**Kick-off: twin-motor fixed-wing survey drone**

Surveyors and mine operators want to map sites too large for a multirotor, from fields with no runway. We will build them a battery-powered, twin-motor fixed-wing survey drone, 2,000 a year.

**Flight**
- Span 1960 mm. Take-off mass 5.0 kg with camera, and never above 5.5 kg.
- Survey speed 20 m/s, 60 km on a charge. Stall below 14 m/s, because it is thrown by hand.
- It takes 3 g in gusts and turns.
- It balances with or without the camera, without ballast.

**What it carries**
- The customers' mapping camera: 670 g, 120 x 67 x 45 mm, lying lens down. The lens barrel is 58 mm across and 38 mm long.
- The fleet's battery: 22.2 V, 16 Ah, 76 x 190 x 65 mm, 1.95 kg. Its connector will be pulled hard many times, so the mounting must take 50 N.

**Field use**
- One person assembles it, and changes battery and camera, without tools. No packed piece is longer than 1.2 m.
- It lands on its belly on grass. In an emergency it comes down under a parachute, which must still open after an electrical fault in a wing or in a flight control.
- Dry weather, 0 to 40 °C, strong sun, dust.

**Shop and suppliers**
As usual in this trade, we have machining, sheet cutting, printing, composite lay-up and an assembly floor. Outside suppliers cover moulding of plastics, rubber and foams, casting, forging, extrusion, springs, textiles, finishing and electronics.

**Design reasoning**

**What the brief means in numbers**

The bead foam we can mould weighs 150 g/l, and my mass estimate with leads is 5.8 kg, over the limit. I size everything for 5.8 kg, or 57 N.

- Wing at 3 g: 85 N a side, about 450 mm from the centreline.
- Aircraft lifted by one wing: 57 N along the span.
- Parachute opening at 20 m/s, with a canopy that sinks at 5 m/s: up to 57 x (20/5)² = 910 N.

**Getting into the air by hand**

1. **Wing area.** The wing has 0.49 m². With a lift coefficient of 1.2 it stalls at √(2 x 57 / (1.225 x 0.49 x 1.2)) = 12.6 m/s. About 0.40 m² would just reach 14 m/s, with nothing left for a poor throw.

2. **Propellers ahead of the wing.** Pushers would pass one of the thrower's hands as the drone leaves. Here the discs lie at y 175, some 600 mm ahead of the grip under the rear body. But 57 N held 440 mm behind the balance point is 25 N m, so the other hand goes under the belly, close behind the discs. So the autopilot starts the motors 0.6 s after it feels a forward push of 1.5 g, and only above 5 m/s over the ground, which a knock doesn't reach. Over 1.5 m the slowest such throw takes √(2 x 1.5 / 14.7) = 0.45 s and leaves at 6.6 m/s, so the drone is then about 1 m clear of the hands; the height this costs has to be tested. But 6.6 m/s is half the stall speed, and the propellers' 38 N needs 5.8 x 6 / 38 = 0.9 s for the rest; a 2 m fall takes 0.64 s. So a faster throw or a launcher must be worked out before release. Each 11 x 7 propeller gives about 19 N at 9,500 rpm (thrust coefficient 0.1). Cruise needs about 6 N in all at a lift-to-drag ratio of 10. The motors give 0.45 N m continuously. Inner blade tips pass the body by just over 40 mm.

3. **A V-tail.** A conventional tail needs a third panel, and its fin would stand in the parachute riser's way. Two panels at 35 degrees leave the middle open.

**A light shell from heavy foam**

4. **Hollow bead foam.** Glass-fibre lay-up takes too many hours at 2,000 a year. A solid foam wing panel holds over 4 litres and would weigh more than 0.6 kg. So fuselage, wings, tails and hatches are hollow, with skins and ribs of about 5 mm; the cells of fuselage and wings have 1 degree of draft and mostly R3 corners. Each wing's cells open downward and are closed by a 2 mm foam sheet.

5. **Plywood where loads meet.** Two 2 mm formers and two side plates make a box round the camera. The wing joiners cross it, and the battery bears on it through a foam block. The battery socket sits on the front former, with a flat brace behind it. The brace spans 152 mm and is 18 mm deep: 50 x 152 / 4 = 1,900 N mm over 108 mm³ is 18 MPa, against some 30 for birch plywood along its grain.

**Wings and tails that come off without tools**

6. **Two carbon joiners.** A one-piece wing breaks the 1.2 m limit, and a single round joiner leaves twist to the root fittings. Tubes of 12 and 10 mm, 131 mm apart, slide into sleeves in the wings. At the side plate the moment is 85 N x 0.372 m = 31.6 N m. If the front joiner takes it all, 31.6 N m over 83 mm³ is 380 MPa; I ask the supplier for 600 MPa.

7. **Sprung hooks.** Two die-cast hooks in each saddle rise into the wing's root rib. Pressing their buttons about 0.2 mm below flush frees the wing. Power and signals connect in the same push.

8. **Tail panels on two pins.** Each panel has two 4.97 mm carbon spars in bores reamed to 5 mm, and a snap catch. At 20 m/s a panel lifts at most about 16 N at 160 mm, or 2.6 N m. On the rear spar alone that is 250 MPa.

**Moving the surfaces**

9. **Taped hinges.** A foam web thin enough to flex is below what our beads fill, so each surface is a separate piece on two glass-fibre tapes.

10. **Servo torque.** At 20 m/s and 20 degrees an aileron needs about 0.03 N m (hinge coefficient 0.25), and a ruddervator 0.05. A 17 g servo works at 0.15 N m continuously. Through its linkage that gives about 0.25 N m at the aileron and 0.13 at the ruddervator.

11. **No wire across the tail joint.** The tail servos stay in the fuselage. Two steel pins in each round horn enter a forked acetal lever in the panel.

**A parachute that opens when other things fail**

12. **Door and release.** A 9 g servo holds the belly door's front edge, and its rear tongue lies on a sill. An elastic band pushes the pack out with about 8 N. Band and pack load the arm with 10 N, so friction needs 0.3 x 10 N x 24 mm = 0.07 N m against 0.1 rated. The catch's wedging adds to this and has to be measured.

13. **Bridle.** Four legs loop round the saddles' spar bosses, so the shock goes into carbon. If two legs share 910 N, each sees 455 N against its 2 kN.

14. **Separate supplies.** Flight servos have one fused regulator. A shorted servo could draw its full 10 A through a 3 A plug, so each has a 2 A fuse, soldered into its plus wire beside the autopilot. Autopilot and release servo have another regulator, on its own rail.

**Balance and leads**

15. **Battery in the nose.** It lies between the solid nose and the foam block, and the camera sits near the balance point. Estimated balance is y 338 with the camera and 331 without, against a band of 325 to 338.

16. **Routing.** Camera-bay leads run beside or under the camera, never over it. Two hoses join the pitot probe to its sensor beside the battery.

**Making it**

- Bead foam, steam moulded: fuselage halves, wings, tails, control surfaces, hatches, door. Cushions are pressed EVA.
- Laser: plywood frame and decks, 3 mm aluminium motor crosses, wing covers (then rolled).
- Injection moulding, which 2,000 a year justifies: ASA for saddles, root ribs, trays, covers and release bracket; PA6 for tail sockets, tail ribs, lever caps and horns; PA6-GF30 for motor mounts; acetal for tail levers. Bores that set the tail's play are reamed afterwards.
- Hooks die cast in A380, spinner nuts turned in 6061, springs coiled, pushrods cut from 2 mm stainless wire.
- Pads, battery block and camera window die cut.
- Bought: motors, controllers, servos, fuses, propellers, carbon tubes, connectors, avionics, parachute, straps, screws. The power board is made to our layout.

**Putting it together**

1. Glue the plywood frame, set it in one fuselage half with latches, release bracket and leads, and close with the other half.
2. Add cushions and probe. Fit the release servo, bay walls and band through the door opening.
3. Fit the power board, battery socket and avionics through the hatches.
4. Fit hooks and connectors to the saddles, slip on the bridle's eyes, and glue on saddles and tail sockets. Fit the tail servos from outside.
5. Build wings and tails on the bench.
6. Load parachute, camera and battery; slide in the joiners, push on wings and tails, and shut the hatches.

Servos and motors come out by screws; the controllers peel off their tape behind screwed covers. The band is changed through the door.

**Check against the brief**

- Span 1960 mm: met.
- 5.0 kg, 5.5 at most: **missed**, estimated 5.8 kg. Without the camera it is about 5.1 kg. A lighter bead grade is the first remedy: it must save 0.3 kg for the limit and 0.8 kg, over half of all the foam, for the target. It will shift the balance, and whether so light a grade fills 5 mm skins and holds at 3 g must be tested.
- Stall below 14 m/s: 12.6 calculated; to be tested. Launch by hand: not shown.
- 60 km: 6 N x 20 m/s at 55 % efficiency takes about 220 W, so 80 % of 355 Wh gives 1.3 h, or 90 km; to be tested.
- 3 g: joiners calculated; foam and glue to be tested.
- Balance: estimated at the band's rear edge with the camera; to be tested. There is no margin, and the battery already touches the nose, so its stops must be reset for the lighter beads' masses.
- Camera and battery fit: met, with the camera's 120 x 67 mm in a 152 x 146 mm box, its lens 7.5 mm above the window, and the battery's 190 mm between foam stops, which yield.
- 50 N at the connector: brace at 18 MPa; former and glue to be pull-tested.
- No tools: met for tails, battery and camera. The wings go on without tools, but a fingertip must press the hooks' buttons slightly below flush to free them, both with one hand, 136 mm apart, while the other pulls; to be tested by one person. Propellers stay on the wings.
- Longest piece: met, 1070 mm.
- Grass landing: **missed** with fixed propellers; to be tested with folding ones. A blade that stops upright clears flat ground by only 22 mm. It touches at 5 degrees of roll (270 mm x tan 5° = 24 mm), long before a wing tip, so the propellers must fold; their room at the nacelle has to be worked out.
- Parachute after a fault: fuses and regulators are separate; whether the avionics' supply holds while a wing's 40 A fuse blows, opening and rigging to be tested.
- Heat, sun and dust: to be tested.
- 2,000 a year: the processes suit it; not costed.

Other trade-offs: the ruddervators have about 1.2 degrees of estimated play, which can let them flutter, so it must be cut by tighter linkage fits unless flight tests clear it, and the wing connectors' 40 A contacts would run at their rating at full throttle. At 40 °C that leaves no margin against overheating, so the autopilot caps the throttle at their maker's derated current, which costs climb.

**Open points**

Not yet in the model that follows, and all holding up its release:
- folding propellers, lighter beads, and a faster throw or a launcher

design.py (build123d, millimetres) builds the pieces and their assembly, and ends with product, the parts list, where each made piece names the folder of its shop programs. Its other words: bodies: what moves as one, the first standing still; joins: how the copies of a body hold; joints: a tree, each at 0 in the pose drawn; stops: copies that meet at the end of a range; loops: pins that close a linkage; springs: their two ends; cables: drawn only; order: each copy with the way it comes from, and how far; show: about six seconds of the product at work; yearly: how many are made in a year; spec: the ratings, loads, sizes and flows of such a product; drives: what moves each axis; tools: tool points with their payload; balances: it walks, flies, swims or balances. Part 1 of 4:

FILE: design.py
import math
from bisect import bisect
from functools import cache
from itertools import accumulate

from build123d import *


# x runs along the left wing, y aft from the nose, z up from the underside of the belly cushions.

# ---------------------------------------------------------------- skin
# Rounded bodies: y, half width, bottom, widest line, top, fullness below and above
FUSELAGE = [(0, 8, 89, 94, 99, 2, 2), (1, 19, 82, 94, 106, 2.1, 2.1), (4, 33, 74, 94, 115, 2.2, 2.2), (10, 45, 66, 95, 125, 2.3, 2.3),
            (24, 60, 55, 96, 140, 2.5, 2.5), (45, 73, 44, 98, 154, 2.7, 2.6), (80, 83, 34, 101, 168, 2.9, 2.8), (130, 89, 26, 104, 177, 3.1, 2.9),
            (200, 93, 23, 107, 183, 3.2, 2.9), (300, 95, 22, 109, 185, 3.3, 2.9), (420, 95, 22, 110, 185, 3.3, 2.9), (520, 95, 22, 111, 183, 3.3, 2.9),
            (590, 91, 23, 113, 180, 3.2, 2.8), (660, 81, 29, 116, 177, 3.1, 2.8), (750, 64, 48, 122, 173, 3, 2.8), (870, 42, 73, 130, 168, 2.8, 2.9),
            (960, 30, 93, 134, 166, 2.6, 3), (1030, 23, 108, 138, 164, 2.4, 2.8), (1055, 20, 116, 140, 162, 2.3, 2.5), (1066, 14, 125, 142, 157, 2, 2),
            (1070, 4, 139, 143, 147, 2, 2)]
NACELLE = [(193, 31.5, 130.5, 162, 193.5, 2, 2), (197, 33.5, 128.5, 160, 195, 2.1, 2.1), (220, 38, 123, 149, 197, 2.6, 2.2), (250, 42, 119, 137, 198, 3.3, 2.1),
           (290, 42, 117, 137, 196, 3.8, 2), (330, 39, 120, 139, 188, 3.5, 2), (362, 32, 124, 142, 177, 3, 2), (384, 21, 129, 144, 167, 2.4, 2),
           (396, 6, 140, 146, 154, 2, 2)]
NACELLE_BLEND = 8
FRONT_CUSHION = [(30, 8, 54, 60, 66, 2, 2), (36, 24, 44, 58, 70, 2, 2), (55, 38, 31, 52, 70, 2.2, 2), (100, 48, 14, 42, 62, 2.4, 2), (160, 54, 3, 35, 55, 2.6, 2),
                 (220, 57, 0, 33, 53, 2.6, 2), (265, 58, 4, 33, 53, 2.6, 2), (295, 56, 16, 33, 50, 2.6, 2), (308, 44, 26, 34, 44, 2.4, 2)]
REAR_CUSHION = [(482, 42, 26, 34, 44, 2.4, 2), (496, 54, 15, 33, 50, 2.6, 2), (525, 56, 4, 33, 53, 2.6, 2), (560, 54, 0, 33, 53, 2.6, 2),
                (600, 46, 5, 33, 52, 2.4, 2), (628, 32, 17, 34, 48, 2.2, 2), (641, 12, 30, 36, 42, 2, 2)]
CUSHION_CELLS, CUSHION_SKIN = ((-42, 42, 88, 286), (-40, 40, 504, 610)), 5  # air cells
CUSHION_PLANS = ([(19, 40, 12), (35, 66, 40), (46.5, 110, 150), (60, 150, 0), (60, 294, 16)], [(60, 496, 16), (60, 631, 16)])  # corners of the left half
# Wing: x, y and z of the leading edge, y and z of the trailing edge, thickness
WING = [(106, 249, 135, 543, 135, 36), (470, 254, 139, 517, 141, 31), (720, 265, 142, 499, 145, 27), (800, 272, 143, 493, 147, 26), (860, 284, 145, 488, 149, 23),
        (910, 304, 149, 484, 154, 18), (945, 333, 154, 483, 160, 14), (965, 366, 159, 484, 164, 10), (976, 410, 164, 485, 167, 6), (980, 455, 167, 483, 168, 3)]
CAMBER = 0.27  # share of the thickness
EDGE = 3  # moulded trailing edges
# Tail panel, in a frame of its own (x along the panel, y aft, z out of its upper face): x, leading edge, trailing edge, thickness
TAIL = [(0, 0, 226, 21), (150, 37, 231, 18), (285, 70, 236, 15), (320, 82, 237, 14), (342, 103, 238, 11), (356, 138, 238, 8), (363, 185, 238, 5), (365, 215, 236, 3)]
TAIL_ROOT, TAIL_DIHEDRAL, TAIL_TOE, TAIL_PITCH = (43, 874, 156), 35, 6, 2
# Root fairings: x, growth at the nose, above and below, y of the rear end
SADDLE = [(106, 0, 0, 0, 543), (102, 1, 0.6, 0.5, 544), (98, 4, 1.6, 2, 546), (94, 9, 2.8, 4.4, 551), (88, 12, 4.4, 5, 554), (78, 13, 6.8, 5.4, 555), (58, 14, 10, 6, 556)]
SOCKET = [(0, 0, 0, 0, 167), (-4, 2.5, 0.8, 0.6, 167.05), (-9, 6, 2.2, 1.6, 167.1), (-16, 8, 3.5, 3, 167.2), (-32, 9, 4.5, 5, 167.4)]
LET_IN, SADDLE_EDGE = 3, 74  # the fairings lie this deep in the foam; x of the saddle's upper edge

# ---------------------------------------------------------------- fuselage
SKIN, FOAM_DRAFT, FOAM_R = 5, 1, 3  # every moulded foam skin and rib, its draft and its inside corners
PLY, GAP, SLOT_PLAY = 2, 0.4, 0.3
DRAFT, LAP = 0.75, 8
# Hatches: corners of the left half (x, y, radius), height of the ledge, half width of the tongue
MAIN_HATCH = ([(46, 86, 36), (60, 200, 600), (68, 370, 600), (66, 456, 26)], 162, 25)
PILOT_HATCH = ([(66, 503, 8), (57, 614, 22)], 165, 20)
VIDEO_HATCH = ([(26, 778, 5), (23, 868, 8)], 158, 12)
HATCHES = (MAIN_HATCH, PILOT_HATCH, VIDEO_HATCH)
LEDGE, TONGUE, OVERTRAVEL = 5, 6, 2
DIMPLE_D, DIMPLE_DEEP, PIN_BACK = 17, 2.5, 4
LATCH_W, LATCH_L, LATCH_H, LATCH_DROP = 12, 8, 20, 17
DOOR = [(48, 650, 16), (38, 778, 10)]
DOOR_STRIP = (56, 12, 722, 1.5)  # the recess across its outer face: length, width, y and depth
DOOR_TOP = (40, 67)  # inner face at its front and rear edge
DOOR_TONGUE, SILL_Z, DOOR_SWING = 20, 61, 45  # half width of the tongue, the sill that it lies on, and the angle at which it has left the sill
RISER_NOTCH, LANYARD_AT = (30, 752, 760), (8, 688)  # x, y from, y to; the eye in the door's catch
CORD_D, RISER_D, MEET_Y, BRIDLE_FOLD = 1.5, 3, 900, (640, 705)  # the parachute's bridle and riser, where they meet on the spine, and the fold in the rear legs
RISER_GROOVE = [(1044, 164), (1066.5, 156, 12), (1066.5, 126, 12), (1044, 111.5)]  # its way round the tail end
FLOOR_Z, CAMERA_Z, DECK_Z, SHELF_Z = 62, 70, 46, 65  # undersides of floor, camera plate, deck and release bracket
NOSE_PORT_Z, AERIAL_Y, SIDE_AERIAL, GNSS_Y, CAMERA_Y, LENS_HOLE, WINDOW_D, WINDOW_Z = 108, 60, (590, 122), 482, 385, 56, 68, 29
PITOT_AT, PITOT_L, PITOT_D, PITOT_STEM, PITOT_BOSS, HOSE_Y = (93, 94, 108), 80, 4, 8, 75, 128  # beside the nose: holder, length ahead of it, diameters, x of the stem's end, y of the hoses' slot
FORMER_Y, FORMER_HALF, FORMER_Z, TAB, SIDE_Z = (308, 456), 78, (36, 152), 20, (102, 155)
# Between its two stops the battery balances the aircraft at 25 to 30 % of the mean chord, with or without the camera
BATTERY, BATTERY_STOP, STRAP_Y = (76, 190, 65), 27, (118, 180)  # 6S 16 Ah pack
FLOOR = [(46, 48, 8), (46, 200, 4), (67, 200, 6), (67, 281, 6), (30, 281, 6), (30, FORMER_Y[0], 0)]
BLOCK, BLOCK_STRAP_Y = (60, FORMER_Y[0] - BATTERY_STOP - BATTERY[1], 12), 297  # the battery's rear stop
BLOCK_WINDOW = (BLOCK[0] - 2 * BLOCK[2], BLOCK[1] - 2 * BLOCK[2])
XT90, XT90_Z, XT90_HOLES, XT90_FLANGE = (22, 11), 129, 32, (42, 17, 4)  # XT90E panel socket
POST_W, BRACE_Z, BRACE_W, BRACE_TAB = 30, 118, 18, 12  # the post and the brace that carry it
FLOOR_RIBS, DECK_RIBS, DECK_HALF, DECK_END = (80, 147, 235), (515, 598), 46, 606
TAB_Z, RAIL_X, RAIL_H, RAIL_TAB = 118, 58, 16, 8  # the side plates' tabs; the rails under the camera
CAMERA, CAMERA_STRAP_X, STRAP_W, STRAP_T = (120, 67, 45), 46, 20, 1.5
PAD, PAD_CORNER, PAD_HOLE = 3, 3, 60
STACK_Y, STACK_HOLES, BOARD, BOARD_T, BOARD_CORNER, POSTS = 560, (70, 50), (80, 60), 1.6, 3, (10, 40)
RELEASE_Y, RELEASE_ARM, CATCH_Z, CATCH_Y, CATCH_HALF = 662, 24, 54, (677, 711), 12
CATCH_RAMP, BRACKET_HALF, BRACKET_H, BRACKET_SEAT = 6, 24.5, 15.5, 2  # the catch's slope; the release bracket and the depth of its seat
CHUTE_WALL, CHUTE_ROOF, VIDEO_FLOOR, GNSS, GNSS_Z = 671, 160, 97, (26, 26, 9), 168
BAY_PLY, BAY_LEAN, CHUTE_PLAY, BAND_AT, BAND_T, BAND_END = 1.5, 1.5, 2, (724, 76), 1, 6  # the parachute bay's side walls and ejector band
BAND_KEYHOLE = [(11, 0.6), (-11, 0.6), (-11, -1), (-35, -1, 2), (-35, -10, 2), (-13, -10, 2), (-13, -2.6), (11, -2.6)]  # about the band's end
TAIL_LEAD_Z, LEAD_SLOT, TAIL_PLUG_AT = 122, (15, 7.5), (10, 836)  # the slots' reach beyond the bay's walls and their height; the tail servos' plugs
BAY_Y = (CHUTE_WALL + SKIN, DOOR[1][1] - LEDGE)
BUTTON_AT, BUTTON_D = (80, 490, 95), 12  # in the left flank, under the wing
# Foam that stays inside the skin, right across the body; at the seam: y from, y to, z from, z to
LANDS = [(0, BATTERY_STOP, 0, 200), (AERIAL_Y - 12, 86, 150, 200), (FORMER_Y[0], FORMER_Y[1] + 12, SIDE_Z[1], 200),  # battery stop, aerial, side plates
         *((y, y + SKIN, 0, FLOOR_Z) for y in FLOOR_RIBS), *((y, y + SKIN, 0, DECK_Z) for y in DECK_RIBS),
         (CAMERA_Y - 40, CAMERA_Y + 40, 0, WINDOW_Z), (GNSS_Y - 16, GNSS_Y + 20, GNSS_Z + GNSS[2], 200),
         (CHUTE_WALL, BAY_Y[0], SHELF_Z - SKIN, 200), (BAY_Y[1], 778, 0, 200), (766, 778, 164, 200),  # parachute bay
         (CHUTE_WALL - BRACKET_SEAT, CHUTE_WALL, SHELF_Z - SKIN, SHELF_Z + BRACKET_H + SKIN),  # the pad round the release bracket
         (BAY_Y[1], 868, VIDEO_FLOOR - SKIN, VIDEO_FLOOR), (1044, 1080, 0, 200)]  # the video bay's floor, which also bears the thrower's grip; tail end
# The skin is thicker by LET_IN behind the fairings
FAIRING_BANDS = [[(231, 115), (330, 115), (560, 125), (560, 146), (465, 165), (275, 165), (231, 150)], [(862, 136), (905, 128), (1046, 128), (1046, 170), (862, 170)]]
TAIL_WINDOW = (906, 1024, 135, 155)  # behind each tail socket
KEYS, KEY_D, KEY_H = [(12, 84), (643, 35), (620, 174), (1059, 141)], 5, 4

# ---------------------------------------------------------------- wing
ROOT_X, RIB_X, RIB_END, SPIGOT, SHELL = 106, 126, 484, 5, 1.5
SPAR_Z, SLEEVE_X, SLEEVE_LAP = 145, 88, 40  # a sleeve runs on this far beyond its joiner
END_PLAY = 3  # beyond each end of a joiner, a sleeve and a spar, so that only the rib and the saddle meet
SLEEVE_BOSS, EYE_SLOT, EYE_WINDOW = 2.4, (-11, 30, 2.3), (7, 13)  # wall of the saddle's bosses; the slot over each, from and to along y, and its width; the window behind it
# y, joiner diameter and length, sleeve diameter, outer end of the spar
SPARS = [(318, 12, 590, 14, 760), (449, 10, 505, 12, 470)]
SPAR_PINS = (320, 132)  # the spars' bores end here; further out they lie in seats that are open below
# A cover of foam sheet closes the wing's cells from below and passes behind the nacelle
WING_COVER = [(RIB_X + 0.2, 262, 0), (223, 262, 6), (229, 345, 60), (253, 393, 12), (288, 393, 12), (312, 345, 60), (318, 263, 6), (470, 265, 0), (720, 275, 0), (790, 281, 6),
              (790, 312, 6), (898, 312, 30), (936, 343, 12), (936, 446, 12), (830, 450, 0), (462, 466, 6), (450, 491, 10), (RIB_X + 0.2, 512, 6)]
COVER_T, COVER_LEDGE, NOSE_ROLL, TIP_ROLL = 2, 3, (310, 250), (795, 1100)  # it is rolled up ahead of this y and beyond this x, to these radii
COVER_FRAME = Pos(480, 380, 133.7) * Rot(2.5, 0, 0) * Rot(0, -1, 0) * Pos(-480, -380, 0)  # its flat part follows the slope of the wing's lower face
SEAM, SEAM_X = (0.15, 0.3), (315, 486)  # width and depth of the engraved seam over the servo's lead, and its ends
WING_RIBS, TUNNELS = (395, 465, 635, 745, 835), [(274, 305, 132, 148.5), (330, 392, 135.3, 156.5)]  # the tunnels as at the root
HOOK_Y, HOOK_WINDOW, HOOK_BUTTON = (291, 427), (9.5, 6.4), (6, 5.6, 2)  # the rib's window; length and width of the button, and how far it stands proud
HOOK_W, HOOK_BODY, HOOK_NECK, HOOK_GRIP, HOOK_PLAY, HOOK_TRAVEL = 9.6, 13.2, (-8.5, -6), 2, 0.2, 4.4
HOOK_TOP, HOOK_FOOT, HOOK_BACK, SPRING_L, SPRING_FREE, SPRING_D, SPRING_WIRE, SPRING_X = 3.4, 14.5, 7.3, 9, 13, 5, 0.45, -4.5
PLUG_Y, PLUG_Z, PLUG_HOLES, PLUG_SEAT = 360, 143, 33.3, 4.25  # D-sub shell A with 7W2 contacts
PLUG_BACK, PLUG_CUTOUT = (27.5, 10.7), (28.8, 11.4)  # its rear shell and its panel cut-out, IEC 60807
SADDLE_GATE, RIB_GATE, GATE_RELIEF = (402, PLUG_Z), (390, PLUG_Z), 7  # the stub of each root face's sprue stands in a hole of the other face
MOTOR_X, MOTOR_Z, PROP_Y, PROP_D, HUB = 270, 162, 175, 279, 10  # 11 x 7 propellers
PROP_ANGLES = (-48, 21)
MOTOR_D, MOTOR_L, MOTOR_Y, MOTOR_HOLES = 35, 42, 230, (19, 25)  # 2820 outrunner, M3 on 19 and 25 crossed
COWL_D, CROSS_T, CROSS_R, MOUNT_L, NUT_SEAT, WAVE = 51, 3, 21.5, 10, 6.5, 0.5
ESC_BAY, ESC_ROOF, ESC_SCREWS, ESC_SEAT, ESC_RIM = (248, 361, 27), 135, (19, 260, 336), 124, 128
ESC_COVER = [(246, 120), (270, 116.5), (300, 116), (330, 119), (363, 123.5)]
THIN, LID = 1.5, 1.2  # walls of the small mouldings, and of the tail's shells and the controller's tray and cover
SERVO, SERVO_SHAFT, SERVO_LUGS = (28.5, 13, 26), 7.25, (40.5, 34.5, 5.5)  # 17 g servo: case, shaft off centre; lugs' length, holes, depth
MICRO, MICRO_SHAFT, MICRO_LUGS = (23, 12, 20), 5.5, (32, 28, 4)  # 9 g servo
SERVO_AT, SERVO_PLATE, SERVO_POCKET, SERVO_SCREWS, SERVO_ARM, SERVO_FACE = (513, 365, 134.5), (48, 51), (45, 48), (38, 42), 17, 7
AILERON = ((471, 473), (827, 457))  # ends of the hinge line
BEVEL, SLOT, HINGE_GAP, TAPE_W, TAPE_LEG, TAPE_T, THROW = 28, 1.6, 1, 12, 8, 0.1, 20
HORN_X, HORN_BACK, HORN_H, HORN_BASE, HORN_GRIP, BLADE = 524, 14, 18, (11, 14), 7.5, 2
BALL_D, BALL_OFF, STUD_THREAD, ROD_L, ROD_THREAD = 4.8, 4, 5, 84, 10
PILOT_HOLE, SCREW_HOLE = 1.7, 2.4  # for 2.2 tapping screws
XT60, XT60_AT, SERVO_PLUG, PLUG_WAY = (24, 16, 8), (246, 348), (28, 8, 2.6), 9  # mated plugs in the wing

# ---------------------------------------------------------------- tail
TAIL_RIB_X, TAIL_RIB_END, CAP_X, CAP_HALF = 16, 167, 23, 13
TAIL_RIB_PLAN = [(-5, -10), (6, -10), (6, 0), (TAIL_RIB_X, 20), (TAIL_RIB_X, 260), (-5, 260)]  # it narrows to the leading edge
TAIL_SPARS, TAIL_SPAR_D = [(46, -32, 130), (139, -24, 300)], 5  # y, inner end, outer end
TAIL_SPAR_PLAY = 0.03  # in the socket's reamed bores
LEVER_Y, LEVER_X, LEVER_L, LEVER_D, TAIL_SERVO_X = 80, 13, 17, 7.6, -7
CATCH_AT, CATCH_W, CATCH_IN, CATCH_L, CATCH_T, BARB = 112, 8, 7, 10, 1.3, 0.8
DOWEL_Y, DOWEL_D = 99, 3.2  # keeps the rib on the catch
TAIL_CELL = [(10, (46, 75, 105, 129, 139, 147, 162)), (134, (46, 75, 105, 129, 139, 147, 161)), (304, (102, 111, 121, 131, 139, 147, 158))]  # x, and y along its section
TAIL_WAIST = 3.6  # the cell's height where both skins are glued to the rear spar
PIVOT, PIVOT_X, PIVOT_LAND, CAP_HUB = (3, 20), 1.8, 3, 6.5  # the lever's steel pin and its inner end; length and outside of its bearing in the cap
LEVER_BORE, CAP_BORE, CORE_STOCK = PIVOT[0] - 0.03, PIVOT[0] + 0.03, 0.3  # both reamed: the pin is pressed into the lever and runs in the cap
DRIVE_PIN_HOLE, SERVO_WELL = 1.45, (41.2, 14)
LEAD_OFF, LEAD_NOTCH = 4.6, (4, 3.8)  # the lead leaves a servo's end this far off its middle; reach and width of its notch in the well's floor
ROUND_HORN, DRIVE_PIN, DRIVE_PIN_X, DRIVE_PINS = 13, (1.5, 6), -2.6, [(-4.75, 0), (4.75, 0)]  # the pins are pressed into two holes of the servo's round horn
FORK_W, FORK_SLOT, FORK_ROOT, FORK_DEEP = 5.2, 1.55, 3.5, 4  # the lever's two forks, which take the pins
RUDDER = ((0, 169), (328, 199))  # ends of the hinge line
TAIL_HORN_X = 34

TAIL_FRAME = Pos(TAIL_ROOT) * Rot(TAIL_PITCH, 0, 0) * Rot(0, -TAIL_DIHEDRAL, 0) * Rot(0, 0, TAIL_TOE)
CUT, COMMON = Mode.SUBTRACT, Mode.INTERSECT


# ================================================================ sketches and lofts
def across(x):
    return Plane.YZ.offset(x)


def level(z):
    return Plane.XY.offset(z)


def station(y):
    """Its normal points forward."""
    return Plane.XZ.offset(-y)


def rect(plane, u0, u1, v0, v1, r=0):
    with BuildSketch(plane) as s:
        with Locations(((u0 + u1) / 2, (v0 + v1) / 2)):
            RectangleRounded(u1 - u0, v1 - v0, r) if r else Rectangle(u1 - u0, v1 - v0)
    return s.sketch


def pads(plane, w, h, r=0, at=((0, 0),)):
    with BuildSketch(plane) as s:
        with Locations(*at):
            RectangleRounded(w, h, r) if r else Rectangle(w, h)
    return s.sketch


def discs(plane, d, at=((0, 0),)):
    with BuildSketch(plane) as s:
        with Locations(*at):
            Circle(d / 2)
    return s.sketch


def outline(plane, corners, grow=0):
    """A polygon of (u, v) or (u, v, corner radius)."""
    points = [c[:2] for c in corners]
    if sum(a[0] * b[1] - b[0] * a[1] for a, b in zip(points, points[1:] + points[:1])) < 0:
        points.reverse()
    with BuildSketch(plane) as s:
        Polygon(*points, align=None)
        for u, v, r in (c for c in corners if len(c) > 2 and c[2]):
            fillet(s.vertices().sort_by_distance((u, v, 0))[0], r)
        if grow:
            offset(amount=grow)
    return s.sketch


def plan(z, half, grow=0):
    """An outline that is symmetric about x = 0, from the corners of its left half."""
    return outline(level(z), [*half, *((-c[0], *c[1:]) for c in half[::-1])], grow)


def grid(w, h, u=0, v=0):
    return [(u + a * w / 2, v + b * h / 2) for a in (-1, 1) for b in (-1, 1)]


def polar(r, angle):
    return r * math.cos(math.radians(angle)), r * math.sin(math.radians(angle))


def faired(rows, count, sizes):
    """Rows along monotone cubic curves through the given ones, closer together at both ends; the first `sizes` columns are lengths."""
    steps = [math.hypot(b[0] - a[0], max(abs(v - u) for u, v in zip(a[1:sizes], b[1:sizes]))) for a, b in zip(rows, rows[1:])]
    rates = [[(v - u) / h for u, v in zip(a, b)] for a, b, h in zip(rows, rows[1:], steps)]
    slopes = [rates[0], *([3 * (g + h) / ((2 * h + g) / p + (h + 2 * g) / q) if p * q > 0 else 0 for p, q in zip(a, b)]
                          for a, b, g, h in zip(rates, rates[1:], steps, steps[1:])), rates[-1]]
    run, out = [0, *accumulate(steps)], []
    for i in range(count):
        u = i / (count - 1)
        s = run[-1] * (u - 0.6 * math.sin(2 * math.pi * u) / (2 * math.pi))  # closer together at both ends
        k = min(bisect(run, s) - 1, len(steps) - 1)
        t, h = (s - run[k]) / steps[k], steps[k]
        out.append(tuple((1 + 2 * t) * (1 - t) ** 2 * a + t * (1 - t) ** 2 * h * p + t * t * (3 - 2 * t) * b + t * t * (t - 1) * h * q
                         for a, b, p, q in zip(rows[k], rows[k + 1], slopes[k], slopes[k + 1])))
    return out


def oval(y, half, bottom, mid, top, low, high):
    """A closed, full-shouldered section across y."""
    points = []
    for k in range(24):
        c, s = -math.cos(k * math.pi / 12), math.sin(k * math.pi / 12)
        power, rise = (high, top - mid) if s > 0 else (low, mid - bottom)
        r = (abs(c) ** power + abs(s) ** power) ** (-1 / power)
        points.append((half * r * c, y, mid + rise * r * s))
    return Wire([Edge.make_spline(points, periodic=True, parameters=list(range(25)))])


def profile(u, thick, camber):
    """Height of the mean line and half thickness of a four-digit aerofoil, at the share u of its chord."""
    u = min(u, 1)
    half = 5 * thick * (0.2969 * u ** 0.5 - 0.126 * u - 0.3516 * u ** 2 + 0.2843 * u ** 3 - 0.1036 * u ** 4) + u * EDGE / 2
    return camber * thick * (1 - ((u - 0.4) / (0.4 if u < 0.4 else 0.6)) ** 2), half


def aerofoil(x, nose_y, nose_z, tail_y, tail_z, thick, camber, grow=(0, 0, 0), end=None):
    """A section across x, grown at the nose, above and below, and cut off square at y = end."""
    chord, points = tail_y - nose_y, []
    for k in range(-10, 11):
        u = (k / 10) ** 2 * ((end or tail_y) - nose_y) / chord
        mean, half = profile(u, thick, camber)
        lean = math.atan2(max(profile(u + 1e-6, thick, camber)[1] - half, 0), 1e-6 * chord) if k else math.pi / 2
        out = grow[0] * math.sin(lean) ** 2 + grow[1 if k > 0 else 2] * math.cos(lean) ** 2
        points.append((x, nose_y + u * chord - out * math.sin(lean), nose_z + u * (tail_z - nose_z) + mean + math.copysign(1, k) * (half + out * math.cos(lean))))
    return Wire([Edge.make_spline(points, parameters=list(range(21))), Edge.make_line(points[-1], points[0])])


def row_at(rows, place):
    k = max(min(bisect([r[0] for r in rows], place), len(rows) - 1), 1)
    t = (place - rows[k - 1][0]) / (rows[k][0] - rows[k - 1][0])
    return tuple(a + t * (b - a) for a, b in zip(rows[k - 1], rows[k]))


FUSELAGE_ROWS = faired(FUSELAGE, 44, 5)
WING_ROWS = [(*r, CAMBER) for r in faired(WING, 26, 5)]
TAIL_ROWS = [(x, a, 0, b, 0, t, 0) for x, a, b, t in faired(TAIL, 20, 3)]


def skin_z(rows, x, y, side):
    """Height of a panel's upper face (side 1), mean line (0) or lower face (-1)."""
    _, nose_y, nose_z, tail_y, tail_z, thick, camber = row_at(rows, x)
    u = (y - nose_y) / (tail_y - nose_y)
    mean, half = profile(u, thick, camber)
    return nose_z + u * (tail_z - nose_z) + mean + side * half


def back_z(y):
    return row_at(FUSELAGE_ROWS, y)[4]


def belly_z(y):
    return row_at(FUSELAGE_ROWS, y)[2]


@cache
def fuselage_skin():
    return Solid.make_loft([oval(*r) for r in FUSELAGE_ROWS])


@cache
def fuselage_inside(wall):
    """The body that lies `wall` under the skin, without the very nose and tail."""
    rows, out = FUSELAGE_ROWS, []
    for before, (y, half, bottom, mid, top, low, high), after in zip(rows, rows[1:], rows[2:]):
        if y > 20 and half > wall + 12:
            side, below, above = (wall * math.hypot(1, (after[i] - before[i]) / (after[0] - before[0])) for i in (1, 2, 4))
            out.append(oval(y, half - side, bottom + below, mid, top - above, low, high))
    return Solid.make_loft(out)


@cache
def wing_skin():
    return Solid.make_loft([aerofoil(*r) for r in WING_ROWS])


@cache
def tail_skin():
    return Solid.make_loft([aerofoil(*r) for r in TAIL_ROWS])


def pod(rows, count):
    return Solid.make_loft([oval(*r) for r in faired(rows, count, 5)])


@cache
def saddle_skin(wall=0.0):
    """The wing fairing, or the room `wall` inside it; the room stops short of the thin trailing edge."""
    return Solid.make_loft([aerofoil(x - wall, *WING_ROWS[0][1:], (nose - wall, above - wall, below - wall), end - wall - 3.5 * max(2 * wall + 1 - EDGE - above - below, 0))
                            for x, nose, above, below, end in faired(SADDLE, 10, 2)])


@cache
def socket_skin(wall=0.0):
    """The tail fairing, or the room `wall` inside it."""
    return Solid.make_loft([aerofoil(x - wall, *TAIL_ROWS[0][1:], (nose - wall, above - wall, below - wall), end - wall)
                            for x, nose, above, below, end in faired(SOCKET, 7, 2)])


def rib_skin(rows, root, rim, end, wall=0.0):
    """A root rib, or the room `wall` inside it, which widens toward the open rim."""
    section, lean = row_at(rows, rim), 0.015 * (rim - root)
    if not wall:
        return Solid.make_loft([aerofoil(*rows[0], (lean,) * 3, end), aerofoil(*section, (0, 0, 0), end - lean)])
    return Solid.make_loft([aerofoil(root + wall, *section[1:], (-wall - lean,) * 3, end - wall - 2 * lean),
                            aerofoil(rim + 1, *section[1:], (-wall,) * 3, end - wall - lean)])


def hinge_frame(rows, line):
    """x along a hinge line, z out of the upper face."""
    (x0, y0), (x1, y1) = line
    a, b = (Vector(x, y, skin_z(rows, x, y, 1)) for x, y in ((x0 + (x1 - x0) * t, y0 + (y1 - y0) * t) for t in (0.15, 0.8)))
    x, y, along = (x0 + x1) / 2, (y0 + y1) / 2, (b - a).normalized()
    aft = Vector(0, 2, skin_z(rows, x, y + 1, 1) - skin_z(rows, x, y - 1, 1))
    return Plane(a + along * ((x0 - a.X) / along.X), along, along.cross(aft))


def hinge_y(line, x):
    return row_at(line, x)[1]


def horn_frame(rows, line, x, side):
    """The horn's seat on a control surface; z points out of the face on that side."""
    y = hinge_y(line, x) + HORN_BACK
    return Pos(x, y, skin_z(rows, x, y, 0) + side * HORN_GRIP / 2) * Rot(0, 90 - 90 * side, 0)


def other(place, flip="X"):
    """The same place on the right side, for a piece that is symmetric or mirrored across its own axis `flip`."""
    p = Plane(place)
    origin, x, z = (Vector(-v.X, v.Y, v.Z) for v in (p.origin, p.x_dir, p.z_dir))
    return Plane(origin, -x if flip == "X" else x, -z if flip == "Z" else z).location


def mirrored(part):
    with BuildPart() as p:
        mirror(part, about=Plane.YZ)
    return p.part


def drafted(sketch, depth, lap):
    """A core for each face of the sketch, with round corners; it starts `lap` before the sketch and narrows along its normal."""
    cores = []
    for face in sketch.faces():
        base = Plane(face)
        with BuildPart() as p:
            with BuildSketch(base.offset(-lap)):
                add(base.to_local_coords(face))
                offset(amount=0.01 - FOAM_R, kind=Kind.INTERSECTION)
                offset(amount=FOAM_R - 0.01)
            extrude(amount=lap + depth)
            draft(p.faces().filter_by(base, reverse=True), base, FOAM_DRAFT)
        cores.append(p.part)
    return cores


AILERON_HINGE, RUDDER_HINGE = hinge_frame(WING_ROWS, AILERON), hinge_frame(TAIL_ROWS, RUDDER)
AILERON_HORN, RUDDER_HORN = horn_frame(WING_ROWS, AILERON, HORN_X, -1), horn_frame(TAIL_ROWS, RUDDER, TAIL_HORN_X, 1)
HOOK_TOPS = [(y, round(skin_z(WING_ROWS, ROOT_X, y, 1), 1)) for y in HOOK_Y]
LATCHES = [(h[0][0][1] + PIN_BACK, round(back_z(h[0][0][1] + PIN_BACK) - DIMPLE_DEEP, 1)) for h in HATCHES]  # y and z of each lock pin's seat
DOOR_Y = (DOOR[0][1], DOOR[1][1])
CATCH = Pos(3, 0, CATCH_Z) * Rot(0, CATCH_RAMP, 0) * Pos(-3, 0, 0)  # it bears on the release arm's leading edge


def run_out(depth):
    """How far a drafted face of foam runs out over that depth."""
    return depth * math.tan(math.radians(FOAM_DRAFT))


def door_top(y):
    return row_at(list(zip(DOOR_Y, DOOR_TOP)), y)[1]


def bay_half(y, z):
    """Half the parachute bay's width: flush with the opening at the ledge, and narrower further up."""
    return row_at([(c[1], c[0]) for c in DOOR], y)[1] - LEDGE - (z - door_top(y) - SKIN) * math.tan(math.radians(BAY_LEAN))


# ================================================================ fuselage foam
def former_outline(plane, grow=0):
    low, high = FORMER_Z
    return outline(plane, [(-FORMER_HALF, low, 34), (FORMER_HALF, low, 34), (FORMER_HALF, high, 4), (-FORMER_HALF, high, 4)], grow)


def under_door(plane, lift=0, before=20, behind=20):
    """All that lies below the door's inner face, raised by lift."""
    a, b = DOOR_Y[0] - before, DOOR_Y[1] + behind
    return outline(plane, [(a, 5), (b, 5), (b, door_top(b) + lift), (a, door_top(a) + lift)])


def hollow():
    """The room under the skin, less the lands. The ribs' roots are left sharp"""
    with BuildSketch(across(0)) as side:
        add(rect(Plane.XY, 0, 1080, 10, 195))
        add([rect(Plane.XY, *land) for land in LANDS], mode=CUT)
        add(under_door(Plane.XY, SKIN, SKIN + 1, TONGUE + 6), mode=CUT)
        for (corners, ledge, _), (_, z) in zip(HATCHES, LATCHES):  # the ledge of each hatch, and the wall that its latch is glued to
            front, rear = corners[0][1], corners[-1][1]
            add([rect(Plane.XY, front - SKIN, rear + TONGUE + 6, ledge - SKIN, 200), rect(Plane.XY, front - SKIN, front, z - LATCH_DROP - LATCH_H, 200)], mode=CUT)
    with BuildPart() as p:
        add(drafted(side.sketch, 100, LAP))
        add(fuselage_inside(SKIN), mode=COMMON)
    return p.part


def fairing_bands():
    with BuildPart() as p:
        for band in FAIRING_BANDS:
            extrude(outline(across(-LAP - 1), band), 120)
        add(fuselage_inside(SKIN + LET_IN), mode=CUT)
    return p.part


def rings():
    """The plywood frame is glued between these two; the boss in the nose takes the pitot's holder."""
    with BuildPart() as p:
        for y in (FORMER_Y[0] - SKIN, FORMER_Y[1] + PLY):
            extrude(outline(level(0), [(0, y), (100, y - run_out(100)), (100, y + SKIN + run_out(100)), (0, y + SKIN)]), 170)
            extrude(former_outline(station(y), -5), 2 * SKIN, both=True, mode=CUT)
            extrude(rect(station(y), 5 - FORMER_HALF, FORMER_HALF - 5, 120, 170), 2 * SKIN, both=True, mode=CUT)
        extrude(discs(across(PITOT_BOSS), 20, [PITOT_AT[1:]]), 20)
    return p.part


def seats_and_ways():
    with BuildPart() as p:
        # the door's seat and its opening
        extrude(plan(10, DOOR, GAP), 70)
        extrude(under_door(across(-90)), 180, mode=COMMON)
        with BuildPart():
            extrude(plan(10, DOOR, -LEDGE), 75)
            extrude(under_door(across(-90), SKIN + 2), 180, mode=COMMON)
        extrude(rect(across(-LAP), DOOR_Y[1] - 2, DOOR_Y[1] + TONGUE + 1, SILL_Z, DOOR_TOP[1] - 0.2), DOOR_TONGUE + 1 + LAP)
        # each hatch's recess and opening, the slot for its tongue, its latch's pocket and the finger dimple
        for (corners, ledge, tongue), (y, z) in zip(HATCHES, LATCHES):
            extrude(plan(ledge, corners, GAP), 195 - ledge)
            extrude(plan(ledge - 9, corners, -LEDGE), 15)
            extrude(rect(across(-LAP), corners[-1][1] - 2, corners[-1][1] + TONGUE + 1, ledge, ledge + TONGUE - 1), tongue + 1 + LAP)
            extrude(pads(level(z - LATCH_DROP - LATCH_H), LATCH_W, LATCH_L, at=[(0, y)]), LATCH_DROP + LATCH_H)
            extrude(discs(level(z), DIMPLE_D, [(0, y - 2)]), 15)
        # flat seats in the drafted lands: for the plywood frame, the battery, the camera's window, the satellite receiver and the release bracket
        extrude(rect(across(-LAP), FORMER_Y[0], FORMER_Y[1] + PLY, 130, SIDE_Z[1]), FORMER_HALF + LAP)
        for y in FORMER_Y:
            extrude(former_outline(station(y)), -PLY)
        extrude(plan(FLOOR_Z, FLOOR, GAP), PLY)
        extrude(rect(level(DECK_Z), -LAP, DECK_HALF + GAP, FORMER_Y[1] + 10, DECK_END), PLY)
        extrude(rect(station(BATTERY_STOP), -BATTERY[0] / 2, BATTERY[0] / 2, FLOOR_Z + PLY, FLOOR_Z + PLY + BATTERY[2], 4), -5)
        extrude(discs(level(WINDOW_Z), WINDOW_D + 2 * GAP, [(0, CAMERA_Y)]), 1)
        extrude(pads(level(GNSS_Z + GNSS[2]), GNSS[0] + GAP, GNSS[1] + GAP, at=[(0, GNSS_Y)]), -1)
        extrude(rect(across(-LAP), CHUTE_WALL - BRACKET_SEAT - 1, CHUTE_WALL, SHELF_Z, SHELF_Z + BRACKET_H + 0.2), BRACKET_HALF + 0.2 + LAP)
        # the way of the tail's leads and their plugs past the parachute bay, and the riser's groove
        for y in BAY_Y:
            extrude(pads(across(-LAP), 18, LEAD_SLOT[1], at=[(y, TAIL_LEAD_Z)]), round(bay_half(y, TAIL_LEAD_Z)) + LEAD_SLOT[0] + LAP, taper=FOAM_DRAFT)
        with BuildSketch(across(-LAP)):
            add(rect(Plane.XY, RISER_GROOVE[0][0], 1075, 100, 170))
            add(outline(Plane.XY, RISER_GROOVE), mode=CUT)
        extrude(amount=LAP + RISER_D / 2 + 0.5)
        # nose port, aerial well, satellite aerial seat, camera port
        extrude(discs(station(-5), 8, [(0, NOSE_PORT_Z)]), -9)
        extrude(discs(level(back_z(AERIAL_Y) - 6), 15, [(0, AERIAL_Y)]), 25)
        extrude(discs(level(140), 6.5, [(0, AERIAL_Y)]), 20)
        extrude(discs(level(back_z(GNSS_Y) - 1.5), 26, [(0, GNSS_Y)]), 10)
        extrude(discs(level(10), LENS_HOLE, [(0, CAMERA_Y)]), 28)
    return p.part


@cache
def fuselage_bays():
    """All that the mould's core forms in a fuselage half; it starts a little beyond the seam"""
    with BuildPart() as p:
        add(hollow())
        add(fairing_bands(), mode=CUT)
        add(rings(), mode=CUT)
        add(seats_and_ways())
        extrude(rect(across(-LAP / 2), -50, 1100, 0, 200), -100, mode=CUT)
    return p.part


@cache
def fairing_seats():
    with BuildPart() as p:
        add(saddle_skin())
        extrude(rect(across(SADDLE_EDGE), 200, 600, 100, 200), -30, mode=CUT)
        add(socket_skin().moved(TAIL_FRAME))
        add(fuselage_inside(LET_IN), mode=CUT)
    return p.part


@cache
def fuselage_outside():
    """The skin with all that the mould's cavity forms: the fairings' seats and the holes behind them."""
    with BuildPart() as p:
        add(fuselage_skin())
        add(fairing_seats(), mode=CUT)
        for y, _, _, sleeve, _ in SPARS:
            extrude(discs(across(FORMER_HALF - 2), sleeve + 5, [(y, SPAR_Z)]), 30, mode=CUT)
        extrude(pads(across(FORMER_HALF - 2), 46, 19, 4, [(PLUG_Y, PLUG_Z)]), 30, mode=CUT)
        extrude(rect(across(5), *TAIL_WINDOW, 5), 50, mode=CUT)
        extrude(discs(across(FORMER_HALF), 4, [SIDE_AERIAL]), 30, mode=CUT)
    return p.part


@cache
def fuselage_half():
    with BuildPart() as p:
        add(fuselage_outside())
        extrude(rect(across(0), -20, 1100, 0, 200), 110, mode=COMMON)
        add(fuselage_bays(), mode=CUT)
    return p.part


def left_holes():
    """For the arming button, the pitot's holder and its two hoses."""
    with BuildPart() as p:
        extrude(discs(across(BUTTON_AT[0]), BUTTON_D + 0.1, [BUTTON_AT[1:]]), 20)
        extrude(discs(across(PITOT_BOSS - 1), PITOT_STEM + 0.1, [PITOT_AT[1:]]), 20)
        extrude(pads(across(PITOT_BOSS), 18, 11, 4, [(HOSE_Y, PITOT_AT[2] - 2.5)]), 20)
    return p.part


def make_left_fuselage():
    with BuildPart() as p:
        add(fuselage_half())
        add(left_holes(), mode=CUT)
        extrude(discs(across(0), KEY_D, KEYS), -KEY_H, taper=5)
    return p.part


def make_right_fuselage():
    with BuildPart() as p:
        mirror(fuselage_half(), about=Plane.YZ)
        extrude(discs(across(0), KEY_D + 0.2, KEYS), -KEY_H - 0.5, taper=5, mode=CUT)
    return p.part


def hatch_hollow(number, grow=0):
    """The room under a hatch's skin, behind its lock pin"""
    (corners, ledge, _), (y, _) = HATCHES[number], LATCHES[number]
    with BuildPart() as p:
        extrude(plan(ledge - 2, corners, grow - LEDGE), 30, taper=FOAM_DRAFT)
        extrude(rect(across(-80), y - 20, y + 14 - grow, 150, 200), 160, mode=CUT)
        add(fuselage_inside(LET_IN if grow else SKIN), mode=COMMON)
    return p.part


def hatch(number):
    (corners, ledge, tongue), (y, z) = HATCHES[number], LATCHES[number]
    front, rear = corners[0][1], corners[-1][1]
    with BuildPart() as p:
        extrude(plan(ledge, corners), 195 - ledge)
        add(fuselage_skin(), mode=COMMON)
        extrude(rect(level(ledge), -tongue, tongue, rear - 10, rear + TONGUE, 3), TONGUE - 1.5)
        # the front stands clear of the ledge, so that a press works the latch
        extrude(outline(across(-80), [(front - 1, ledge - 1), (rear - 12, ledge - 1), (rear - 12, ledge), (front - 1, ledge + OVERTRAVEL)]), 160, mode=CUT)
        extrude(discs(level(z), DIMPLE_D, [(0, y - 2)]), 15, mode=CUT)
        extrude(rect(level(ledge - 1), -1.5, 1.5, front - 1, y + 2.5), 30, mode=CUT)
        add(hatch_hollow(number), mode=CUT)
    return p.part


def make_main_hatch():
    return hatch(0)


def make_autopilot_hatch():
    return hatch(1)


def make_video_hatch():
    return hatch(2)


def make_parachute_door():
    """Its tongue lies on a sill. Let go at the front, it swings off the sill, and the wind takes it and draws the canopy out by a lanyard."""
    with BuildPart() as p:
        extrude(plan(10, DOOR), 70)
        extrude(under_door(across(-90)), 180, mode=COMMON)
        add(fuselage_skin(), mode=COMMON)
        extrude(rect(level(SILL_Z), -DOOR_TONGUE, DOOR_TONGUE, DOOR_Y[1] - 4, DOOR_Y[1] + TONGUE, 3), TONGUE - 1.5)
        with BuildPart():  # pedestal of the catch
            extrude(rect(level(CATCH_Z - 8), -CATCH_HALF, CATCH_HALF, CATCH_Y[0] + 14, CATCH_Y[1], FOAM_R), 12, taper=FOAM_DRAFT)
            split(bisect_by=Plane(CATCH), keep=Keep.BOTTOM)
        extrude(rect(level(10), RISER_NOTCH[0], DOOR[0][0], *RISER_NOTCH[1:], FOAM_R), 70, mode=CUT)
        with BuildPart(mode=CUT):
            extrude(pads(level(10), *DOOR_STRIP[:2], FOAM_R, [(0, DOOR_STRIP[2])]), 50)
            add(fuselage_skin().moved(Pos(0, 0, DOOR_STRIP[3])), mode=CUT)
    return p.part


def cushion_blank(number):
    with BuildPart() as p:
        add(pod((FRONT_CUSHION, REAR_CUSHION)[number], 14))
        extrude(plan(-5, CUSHION_PLANS[number]), 90, mode=COMMON)
    return p.part


def cushion_cell(number):
    with BuildPart() as p:
        extrude(rect(level(0), *CUSHION_CELLS[number], 20), 45)
        add(cushion_blank(number).moved(Pos(0, 0, CUSHION_SKIN)), mode=COMMON)
    return p.part


def cushion(number):
    with BuildPart() as p:
        add(cushion_blank(number))
        add(cushion_cell(number), mode=CUT)
        add(fuselage_skin(), mode=CUT)
    return p.part


def make_front_cushion():
    return cushion(0)


def make_rear_cushion():
    return cushion(1)

# ================================================================ wing and tail foam
def surface_cut(line, x0, x1, shift, bevel=0.0, hinge=None):
    """All that lies behind a hinge line between x0 and x1; with a bevel it falls back toward the lower face."""
    sections = []
    for x in (x0, x1):
        y, z = hinge_y(line, x) + shift, (hinge.origin + hinge.x_dir * ((x - hinge.origin.X) / hinge.x_dir.X)).Z - 1
        sections.append(outline(across(x), [(y, z + 30), (y, z), (y + 30 * math.tan(math.radians(bevel)) + 0.01, z - 30), (y + 120, z - 30), (y + 120, z + 30)]))
    return sections


@cache
def nacelle_skin():
    return pod(NACELLE, 12).moved(Pos(MOTOR_X, 0, 0))


def nacelle_hollow(grow=0):
    (y0, y1, half), wall = ESC_BAY, SKIN + 0.3 - grow
    with BuildPart() as p:
        extrude(pads(level(ESC_ROOF - 1), 2 * (half - 3 + grow), y1 - y0 - 2 + 2 * grow, 5, [(MOTOR_X, (y0 + y1) / 2)]), 70, taper=FOAM_DRAFT)
        add(pod([(y, w - wall, bottom - SKIN, mid, top - wall, *fullness) for y, w, bottom, mid, top, *fullness in NACELLE[2:-1]], 9).moved(Pos(MOTOR_X, 0, 0)), mode=COMMON)
    return p.part


def above_cover(rise):
    """All that lies more than `rise` above the cover's outer face."""
    (y, nose), (x, tip) = ((at, radius - rise) for at, radius in (NOSE_ROLL, TIP_ROLL))
    with BuildPart() as p:
        extrude(outline(across(100), [(y - nose, nose + 9), (y - nose, rise, nose), (560, rise), (560, nose + 9)]), 900)
        extrude(outline(station(600), [(90, rise), (x + tip, rise, tip), (x + tip, tip + 9), (90, tip + 9)]), 600, mode=COMMON)
    return p.part.moved(COVER_FRAME)


def cover_seat(grow=0.0):
    with BuildPart() as p:
        extrude(outline(level(100), WING_COVER, grow), 57)
        add(above_cover(COVER_T), mode=CUT)
    return p.part


def wing_cells():
    """The rooms between the ribs, the servo's boss and the web that ties the front spar to the upper skin; they are open toward the cover"""
    y = SPARS[0][0]
    with BuildSketch(level(130)) as cells:
        add(outline(Plane.XY, WING_COVER, -COVER_LEDGE))
        add(pads(Plane.XY, SKIN, 300, at=[(x, 380) for x in WING_RIBS]), mode=CUT)
        add(rect(Plane.XY, MOTOR_X, WING_RIBS[-2], y - SKIN / 2, y + SKIN / 2), mode=CUT)
        add(pads(Plane.XY, *(v + 2 * SKIN for v in SERVO_POCKET), FOAM_R + SKIN, [SERVO_AT[:2]]), mode=CUT)
    with BuildPart() as p:
        add(drafted(cells.sketch, 40, 10))
        add(wing_skin().moved(Pos(0, 0, -SKIN)), mode=COMMON)
    return p.part


@cache
def spar_bores():
    """Short pins form them in the root's wall and the nacelle's two walls."""
    with BuildPart() as p:
        for (y, _, _, sleeve, _), end in zip(SPARS, SPAR_PINS):
            extrude(discs(across(SLEEVE_X), sleeve + 0.2, [(y, SPAR_Z)]), end - SLEEVE_X)
    return p.part


def spar_seats():
    """The lower mould half forms them in the ribs, the web and the skin."""
    with BuildPart() as p:
        for (y, joiner, length, sleeve, end), start in zip(SPARS, SPAR_PINS):
            for d, stop in ((sleeve + 0.2, length / 2 + SLEEVE_LAP), (joiner + 0.2, end)):
                with BuildSketch(across(start)):
                    with Locations((y, SPAR_Z)):
                        Circle(d / 2)
                        Trapezoid(d + 2 * run_out(20), 20, 90 - FOAM_DRAFT, align=(Align.CENTER, Align.MAX))
                extrude(amount=stop + END_PLAY - start)
    return p.part


@cache
def wing_pockets():
    """What the lower mould half forms: controller bay and the nacelle's hollow, servo pocket and the way of the servo's lead and plug."""
    (y0, y1, half), (x, y, z) = ESC_BAY, SERVO_AT
    with BuildPart() as p:
        add(nacelle_hollow())
        extrude(rect(level(ESC_ROOF), MOTOR_X - half, MOTOR_X + half, y0, y1, 6), -30, taper=-FOAM_DRAFT)
        extrude(rect(level(ESC_ROOF), MOTOR_X - half, MOTOR_X + half, y1 - 18, y1, 6), 6, taper=FOAM_DRAFT)
        extrude(pads(level(z + 2 * THIN), SERVO_PLATE[0] + GAP, SERVO_PLATE[1] + GAP, FOAM_R, [(x, y)]), -15)
        extrude(pads(level(z), *SERVO_POCKET, FOAM_R, [(x, y)]), SERVO[1] + 9, taper=FOAM_DRAFT)
        extrude(rect(level(z + 7), MOTOR_X + 50, x, y - PLUG_WAY / 2, y + PLUG_WAY / 2), -25, taper=-FOAM_DRAFT)
    return p.part


@cache
def wing_bores():
    """What the two slides form: the motor's well and the tunnels from the root"""
    with BuildPart() as well:
        add(drafted(discs(Plane.ZX.offset(MOTOR_Y + CROSS_T + MOUNT_L), COWL_D, [(MOTOR_Z, MOTOR_X)]), 0, 60))
        extrude(rect(station(ESC_BAY[0] + 6), MOTOR_X - 8, MOTOR_X + 8, MOTOR_Z - 23, MOTOR_Z + 8, 4), 20)
    with BuildPart() as tunnel:
        for corners in TUNNELS:
            add(drafted(rect(across(RIB_X - SPIGOT), *corners, 6), SPAR_PINS[0] + 5 - RIB_X + SPIGOT, 10))
    return well.part, tunnel.part


@cache
def wing_blank():
    """The wing's outside with its nacelle, root spigot and aileron bay."""
    with BuildPart() as p:
        add(wing_skin())
        add(nacelle_skin())
        fillet(p.edges(Select.NEW).sort_by(SortBy.LENGTH)[-1], NACELLE_BLEND)
        extrude(rect(across(RIB_X), 200, RIB_END + 0.1, 100, 200), -30, mode=CUT)
        extrude(Face(aerofoil(*row_at(WING_ROWS, RIB_X), (-SHELL - 0.2,) * 3, RIB_END - 4)), SPIGOT, dir=(-1, 0, 0))
        loft(surface_cut(AILERON, AILERON[0][0] - SLOT / 2, AILERON[1][0] + SLOT / 2, -HINGE_GAP / 2, hinge=AILERON_HINGE), mode=CUT)
    return p.part


@cache
def make_left_wing():
    with BuildPart() as p:
        add(wing_blank())
        for room in (cover_seat(0.2), wing_cells(), wing_pockets(), *wing_bores(), spar_bores(), spar_seats()):
            add(room, mode=CUT)
    return p.part


@cache
def make_left_wing_cover():
    with BuildPart() as p:
        add(cover_seat())
        add(above_cover(0), mode=COMMON)
        extrude(pads(level(100), SERVO_PLATE[0] + GAP, SERVO_PLATE[1] + GAP, FOAM_R, [SERVO_AT[:2]]), 57, mode=CUT)
        extrude(rect(Plane(COVER_FRAME), *SEAM_X, SERVO_AT[1] - SEAM[0] / 2, SERVO_AT[1] + SEAM[0] / 2), SEAM[1], both=True, mode=CUT)
    return p.part


def make_right_wing_cover():
    return mirrored(make_left_wing_cover())


def make_right_wing():
    return mirrored(make_left_wing())


def control_surface(skin, line, x0, hinge, horn):
    seat = Plane(horn)
    with BuildPart() as p:
        loft(surface_cut(line, x0, line[1][0] - SLOT / 2, HINGE_GAP / 2, BEVEL, hinge))
        add(skin, mode=COMMON)
        extrude(pads(seat, HORN_BASE[0] + 0.4, HORN_BASE[1] + 0.4), 6, mode=CUT)
        extrude(pads(seat.offset(-HORN_GRIP), HORN_BASE[0] + 0.4, HORN_BASE[1] + 0.4), -6, mode=CUT)
        extrude(pads(seat, BLADE, 8.2), -HORN_GRIP, mode=CUT)
    return p.part


@cache
def make_left_aileron():
    return control_surface(wing_skin(), AILERON, AILERON[0][0] + SLOT / 2, AILERON_HINGE, AILERON_HORN)


def make_right_aileron():
    return mirrored(make_left_aileron())


@cache
def tail_blank():
    with BuildPart() as p:
        add(tail_skin())
        extrude(outline(level(-20), TAIL_RIB_PLAN), 40, mode=CUT)
        extrude(rect(level(-20), 0, CAP_X, LEVER_Y - CAP_HALF - 0.1, LEVER_Y + CAP_HALF + 0.1), 40, mode=CUT)
        loft(surface_cut(RUDDER, 0, RUDDER[1][0] + SLOT / 2, -HINGE_GAP / 2, hinge=RUDDER_HINGE), mode=CUT)
    return p.part


@cache
def tail_cell():
    """It narrows toward the tip, and has a seat for each spar; a slide forms it from the root"""
    sections = []
    for x, ys in TAIL_CELL:
        upper = [(y, TAIL_WAIST / 2 if y == TAIL_SPARS[1][0] else skin_z(TAIL_ROWS, x, y, 1) - SKIN) for y in ys]
        sections.append(outline(across(x), [*upper, *((y, -z) for y, z in upper[::-1])]))
    with BuildPart() as p:
        loft(sections, ruled=True)
        for y, _, end in TAIL_SPARS:
            extrude(discs(across(TAIL_CELL[0][0]), TAIL_SPAR_D + 0.1, [(y, 0)]), end + END_PLAY - TAIL_CELL[0][0])
    return p.part


@cache
def make_left_tail():
    with BuildPart() as p:
        add(tail_blank())
        add(tail_cell(), mode=CUT)
    return p.part


def make_right_tail():
    return mirrored(make_left_tail())


@cache
def make_left_ruddervator():
    return control_surface(tail_skin(), RUDDER, 2, RUDDER_HINGE, RUDDER_HORN)


def make_right_ruddervator():
    return mirrored(make_left_ruddervator())


# ================================================================ wing root fittings
PLUG_SCREWS = [(PLUG_Y + s * PLUG_HOLES / 2, PLUG_Z) for s in (-1, 1)]


def plug_well(way):
    """The seat of a root plug behind the root face, and its hollow; way is the side on which the fitting lies."""
    at = [(PLUG_Y, PLUG_Z)]
    with BuildPart() as seat:
        extrude(pads(across(ROOT_X + way), 44.4, 17.4, 3, at), way * (PLUG_SEAT + 1), taper=1)
        extrude(discs(across(ROOT_X + way * PLUG_SEAT), 4.8, PLUG_SCREWS), way * 7, taper=1)
    with BuildPart() as hollow:
        extrude(pads(across(ROOT_X), 40.4, 13.4, 1, at), way * PLUG_SEAT, taper=1)
        extrude(pads(across(ROOT_X), *PLUG_CUTOUT, 1, at), way * (PLUG_SEAT + 3))
        extrude(pads(across(ROOT_X + way * (PLUG_SEAT + 3)), *PLUG_CUTOUT, 1, at), way * 5, taper=-0.6)
        extrude(discs(across(ROOT_X), PILOT_HOLE, PLUG_SCREWS), way * (PLUG_SEAT + 8))
    return seat.part, hollow.part


def hook_slots():
    """The way of both hooks through a root wall: wide for the neck, and narrow above it for the button. The shoulders between are the catch."""
    with BuildSketch(across(ROOT_X)) as s:
        for y, z in HOOK_TOPS:
            add(rect(Plane.XY, y - HOOK_W / 2 - 0.15, y + HOOK_W / 2 + 0.15, z + HOOK_NECK[0] - HOOK_TRAVEL, z + HOOK_NECK[1]))
            add(rect(Plane.XY, y - HOOK_WINDOW[1] / 2, y + HOOK_WINDOW[1] / 2, z + HOOK_NECK[0], z + HOOK_BUTTON[2] - HOOK_TRAVEL + 0.1))
    return s.sketch


def eye_slots():
    """A bridle leg's eye lies round each of the saddle's bosses, shut in between the face and the side plate, and leaves by a slot in the top"""
    with BuildPart() as p:
        for y, *_ in SPARS:
            floor = [(y + v, skin_z(WING_ROWS, ROOT_X, y + v, 1) - SHELL - 0.3) for v in EYE_SLOT[:2]]
            extrude(outline(across(ROOT_X - SHELL - EYE_SLOT[2]), [*floor, *((v, z + 10) for v, z in floor[::-1])]), 10, taper=-DRAFT)
    return p.part


@cache
def saddle_ribs():
    """Guides and spring seats of the two hooks"""
    inner, depth = ROOT_X - 1, HOOK_BACK + 2
    with BuildPart() as p:
        for y, z in HOOK_TOPS:
            floor = z - HOOK_FOOT - SPRING_L
            extrude(rect(across(inner), y - HOOK_BODY / 2 - 1.8, y + HOOK_BODY / 2 + 1.8, floor - 1.6, z + 8), -depth, taper=DRAFT)
            extrude(rect(across(ROOT_X - SHELL), y - HOOK_BODY / 2 - 0.15, y + HOOK_BODY / 2 + 0.15, floor, z + 9), -depth, taper=-0.6, mode=CUT)
        add(saddle_skin(SHELL / 2), mode=COMMON)
    return p.part


@cache
def make_left_saddle():
    seat, hollow = plug_well(-1)
    with BuildPart() as p:
        add(saddle_skin())
        add(saddle_skin(SHELL), mode=CUT)
        add(fuselage_inside(LET_IN), mode=CUT)
        extrude(rect(across(SADDLE_EDGE), 200, 600, 100, 200), -30, mode=CUT)
        add([saddle_ribs(), seat])
        for y, joiner, _, sleeve, _ in SPARS:  # sockets for the spar sleeves, and guides for the joiners
            at = [(y, SPAR_Z)]
            extrude(discs(across(ROOT_X - 1), sleeve + 2 * SLEEVE_BOSS, at), FORMER_HALF - ROOT_X + 1, taper=DRAFT)
            extrude(discs(across(ROOT_X), sleeve + 0.6, at), SLEEVE_X - ROOT_X - END_PLAY, taper=0.6, mode=CUT)
            extrude(discs(across(FORMER_HALF), joiner + 0.45, at), 11, taper=0.6, mode=CUT)
            extrude(discs(across(ROOT_X), sleeve + 1.6, at), -0.6, taper=45, mode=CUT)
            extrude(pads(across(ROOT_X), *EYE_WINDOW, 2, [(y + sleeve / 2 + 7.5, SPAR_Z - 4)]), -SHELL, mode=CUT)  # a new eye is threaded here
        add([hollow, eye_slots()], mode=CUT)
        extrude(hook_slots(), -SHELL, mode=CUT)
        extrude(discs(across(ROOT_X), GATE_RELIEF, [RIB_GATE]), -SHELL, mode=CUT)
    return p.part


def make_right_saddle():
    return mirrored(make_left_saddle())


def hook_windows():
    with BuildPart() as p:
        for y, z in HOOK_TOPS:
            extrude(rect(level(z - 4.5), ROOT_X - 1, ROOT_X + HOOK_WINDOW[0], y - HOOK_WINDOW[1] / 2, y + HOOK_WINDOW[1] / 2), 60)
    return p.part


def rib_web():
    """Joins the rear sleeve's boss to the rib's upper wall"""
    y = SPARS[1][0]
    with BuildPart() as p:
        extrude(rect(across(ROOT_X + 1), y - 3, y + 5.5, SPAR_Z + 3, SPAR_Z + 15), RIB_X - SPIGOT - ROOT_X - 1, taper=DRAFT)
        add(rib_skin(WING_ROWS, ROOT_X, RIB_X, RIB_END, SHELL / 2), mode=COMMON)
    return p.part


@cache
def make_left_root_rib():
    seat, hollow = plug_well(1)
    with BuildPart() as p:
        add(rib_skin(WING_ROWS, ROOT_X, RIB_X, RIB_END))
        add(rib_skin(WING_ROWS, ROOT_X, RIB_X, RIB_END, SHELL), mode=CUT)
        add([seat, rib_web()])
        for y, _, _, sleeve, _ in SPARS:
            extrude(discs(across(ROOT_X + 1), sleeve + 4.2, [(y, SPAR_Z)]), RIB_X - SPIGOT - ROOT_X - 1, taper=DRAFT)
            extrude(discs(across(RIB_X - SPIGOT), sleeve + 0.4, [(y, SPAR_Z)]), ROOT_X + SPIGOT - RIB_X, taper=0.6, mode=CUT)
        add([hollow, hook_windows()], mode=CUT)
        extrude(hook_slots(), SHELL, mode=CUT)
        extrude(discs(across(ROOT_X), GATE_RELIEF, [SADDLE_GATE]), SHELL, mode=CUT)
    return p.part


def make_right_root_rib():
    return mirrored(make_left_root_rib())


def make_wing_hook():
    """Its origin lies on the root face, level with the wing's upper face. Body and barb straddle the walls of saddle and rib at one height,
    so the wing's pull doesn't tip it. The body is wider than the neck's slot, and slides on the wall on both sides of it over the whole stroke."""
    (low, neck), catch, (length, width, proud) = HOOK_NECK, SHELL + HOOK_PLAY, HOOK_BUTTON
    barb = neck + HOOK_GRIP
    with BuildPart() as p:
        extrude(rect(Plane.XZ, -HOOK_BACK, 0.1 - catch, -HOOK_FOOT, -HOOK_TOP, 0.5), HOOK_BODY / 2, both=True, taper=1)
        extrude(outline(Plane.XZ, [(-catch - 0.5, low), (9, low, 0.6), (9, neck - 0.8, 0.6), (3.5, barb, 1), (catch, barb, 0.2), (catch, neck), (-catch - 0.5, neck)]), HOOK_W / 2, both=True, taper=1)
        extrude(rect(Plane.XZ, catch + 0.4, catch + 0.4 + length, low + 0.5, proud, 1), width / 2, both=True, taper=1)
        for s in (-1, 1):
            extrude(pads(Plane.XZ.offset(s * HOOK_BODY / 2), 3.2, 8.5, 1, [(SPRING_X, -(HOOK_TOP + HOOK_FOOT) / 2)]), s * (1 - HOOK_BODY / 2), taper=3, mode=CUT)
            fillet(p.edges(Select.LAST).filter_by_position(Axis.Y, -1.01, 1.01), 0.4)
        extrude(discs(level(-HOOK_FOOT + 0.2), SPRING_D - 1.4, [(SPRING_X, 0)]), -2.2)  # locates the spring
    return p.part


def make_hook_spring():
    with BuildPart() as p:
        extrude(discs(level(0), SPRING_D), SPRING_L)
        extrude(discs(level(0), SPRING_D - 2 * SPRING_WIRE), SPRING_L, mode=CUT)
    return p.part


def make_hook_cap():
    """Closes a hook's guide from behind; the body slides on its two rails"""
    with BuildPart() as p:
        extrude(pads(level(0), 21, HOOK_BODY + 3.2, 1), -1.2)
        extrude(pads(level(0), 19, HOOK_BODY + 0.3, 0.5), 2.9)
        extrude(pads(level(2.9), 20, HOOK_BODY - 2.5), -2.9, taper=1, mode=CUT)
    return p.part
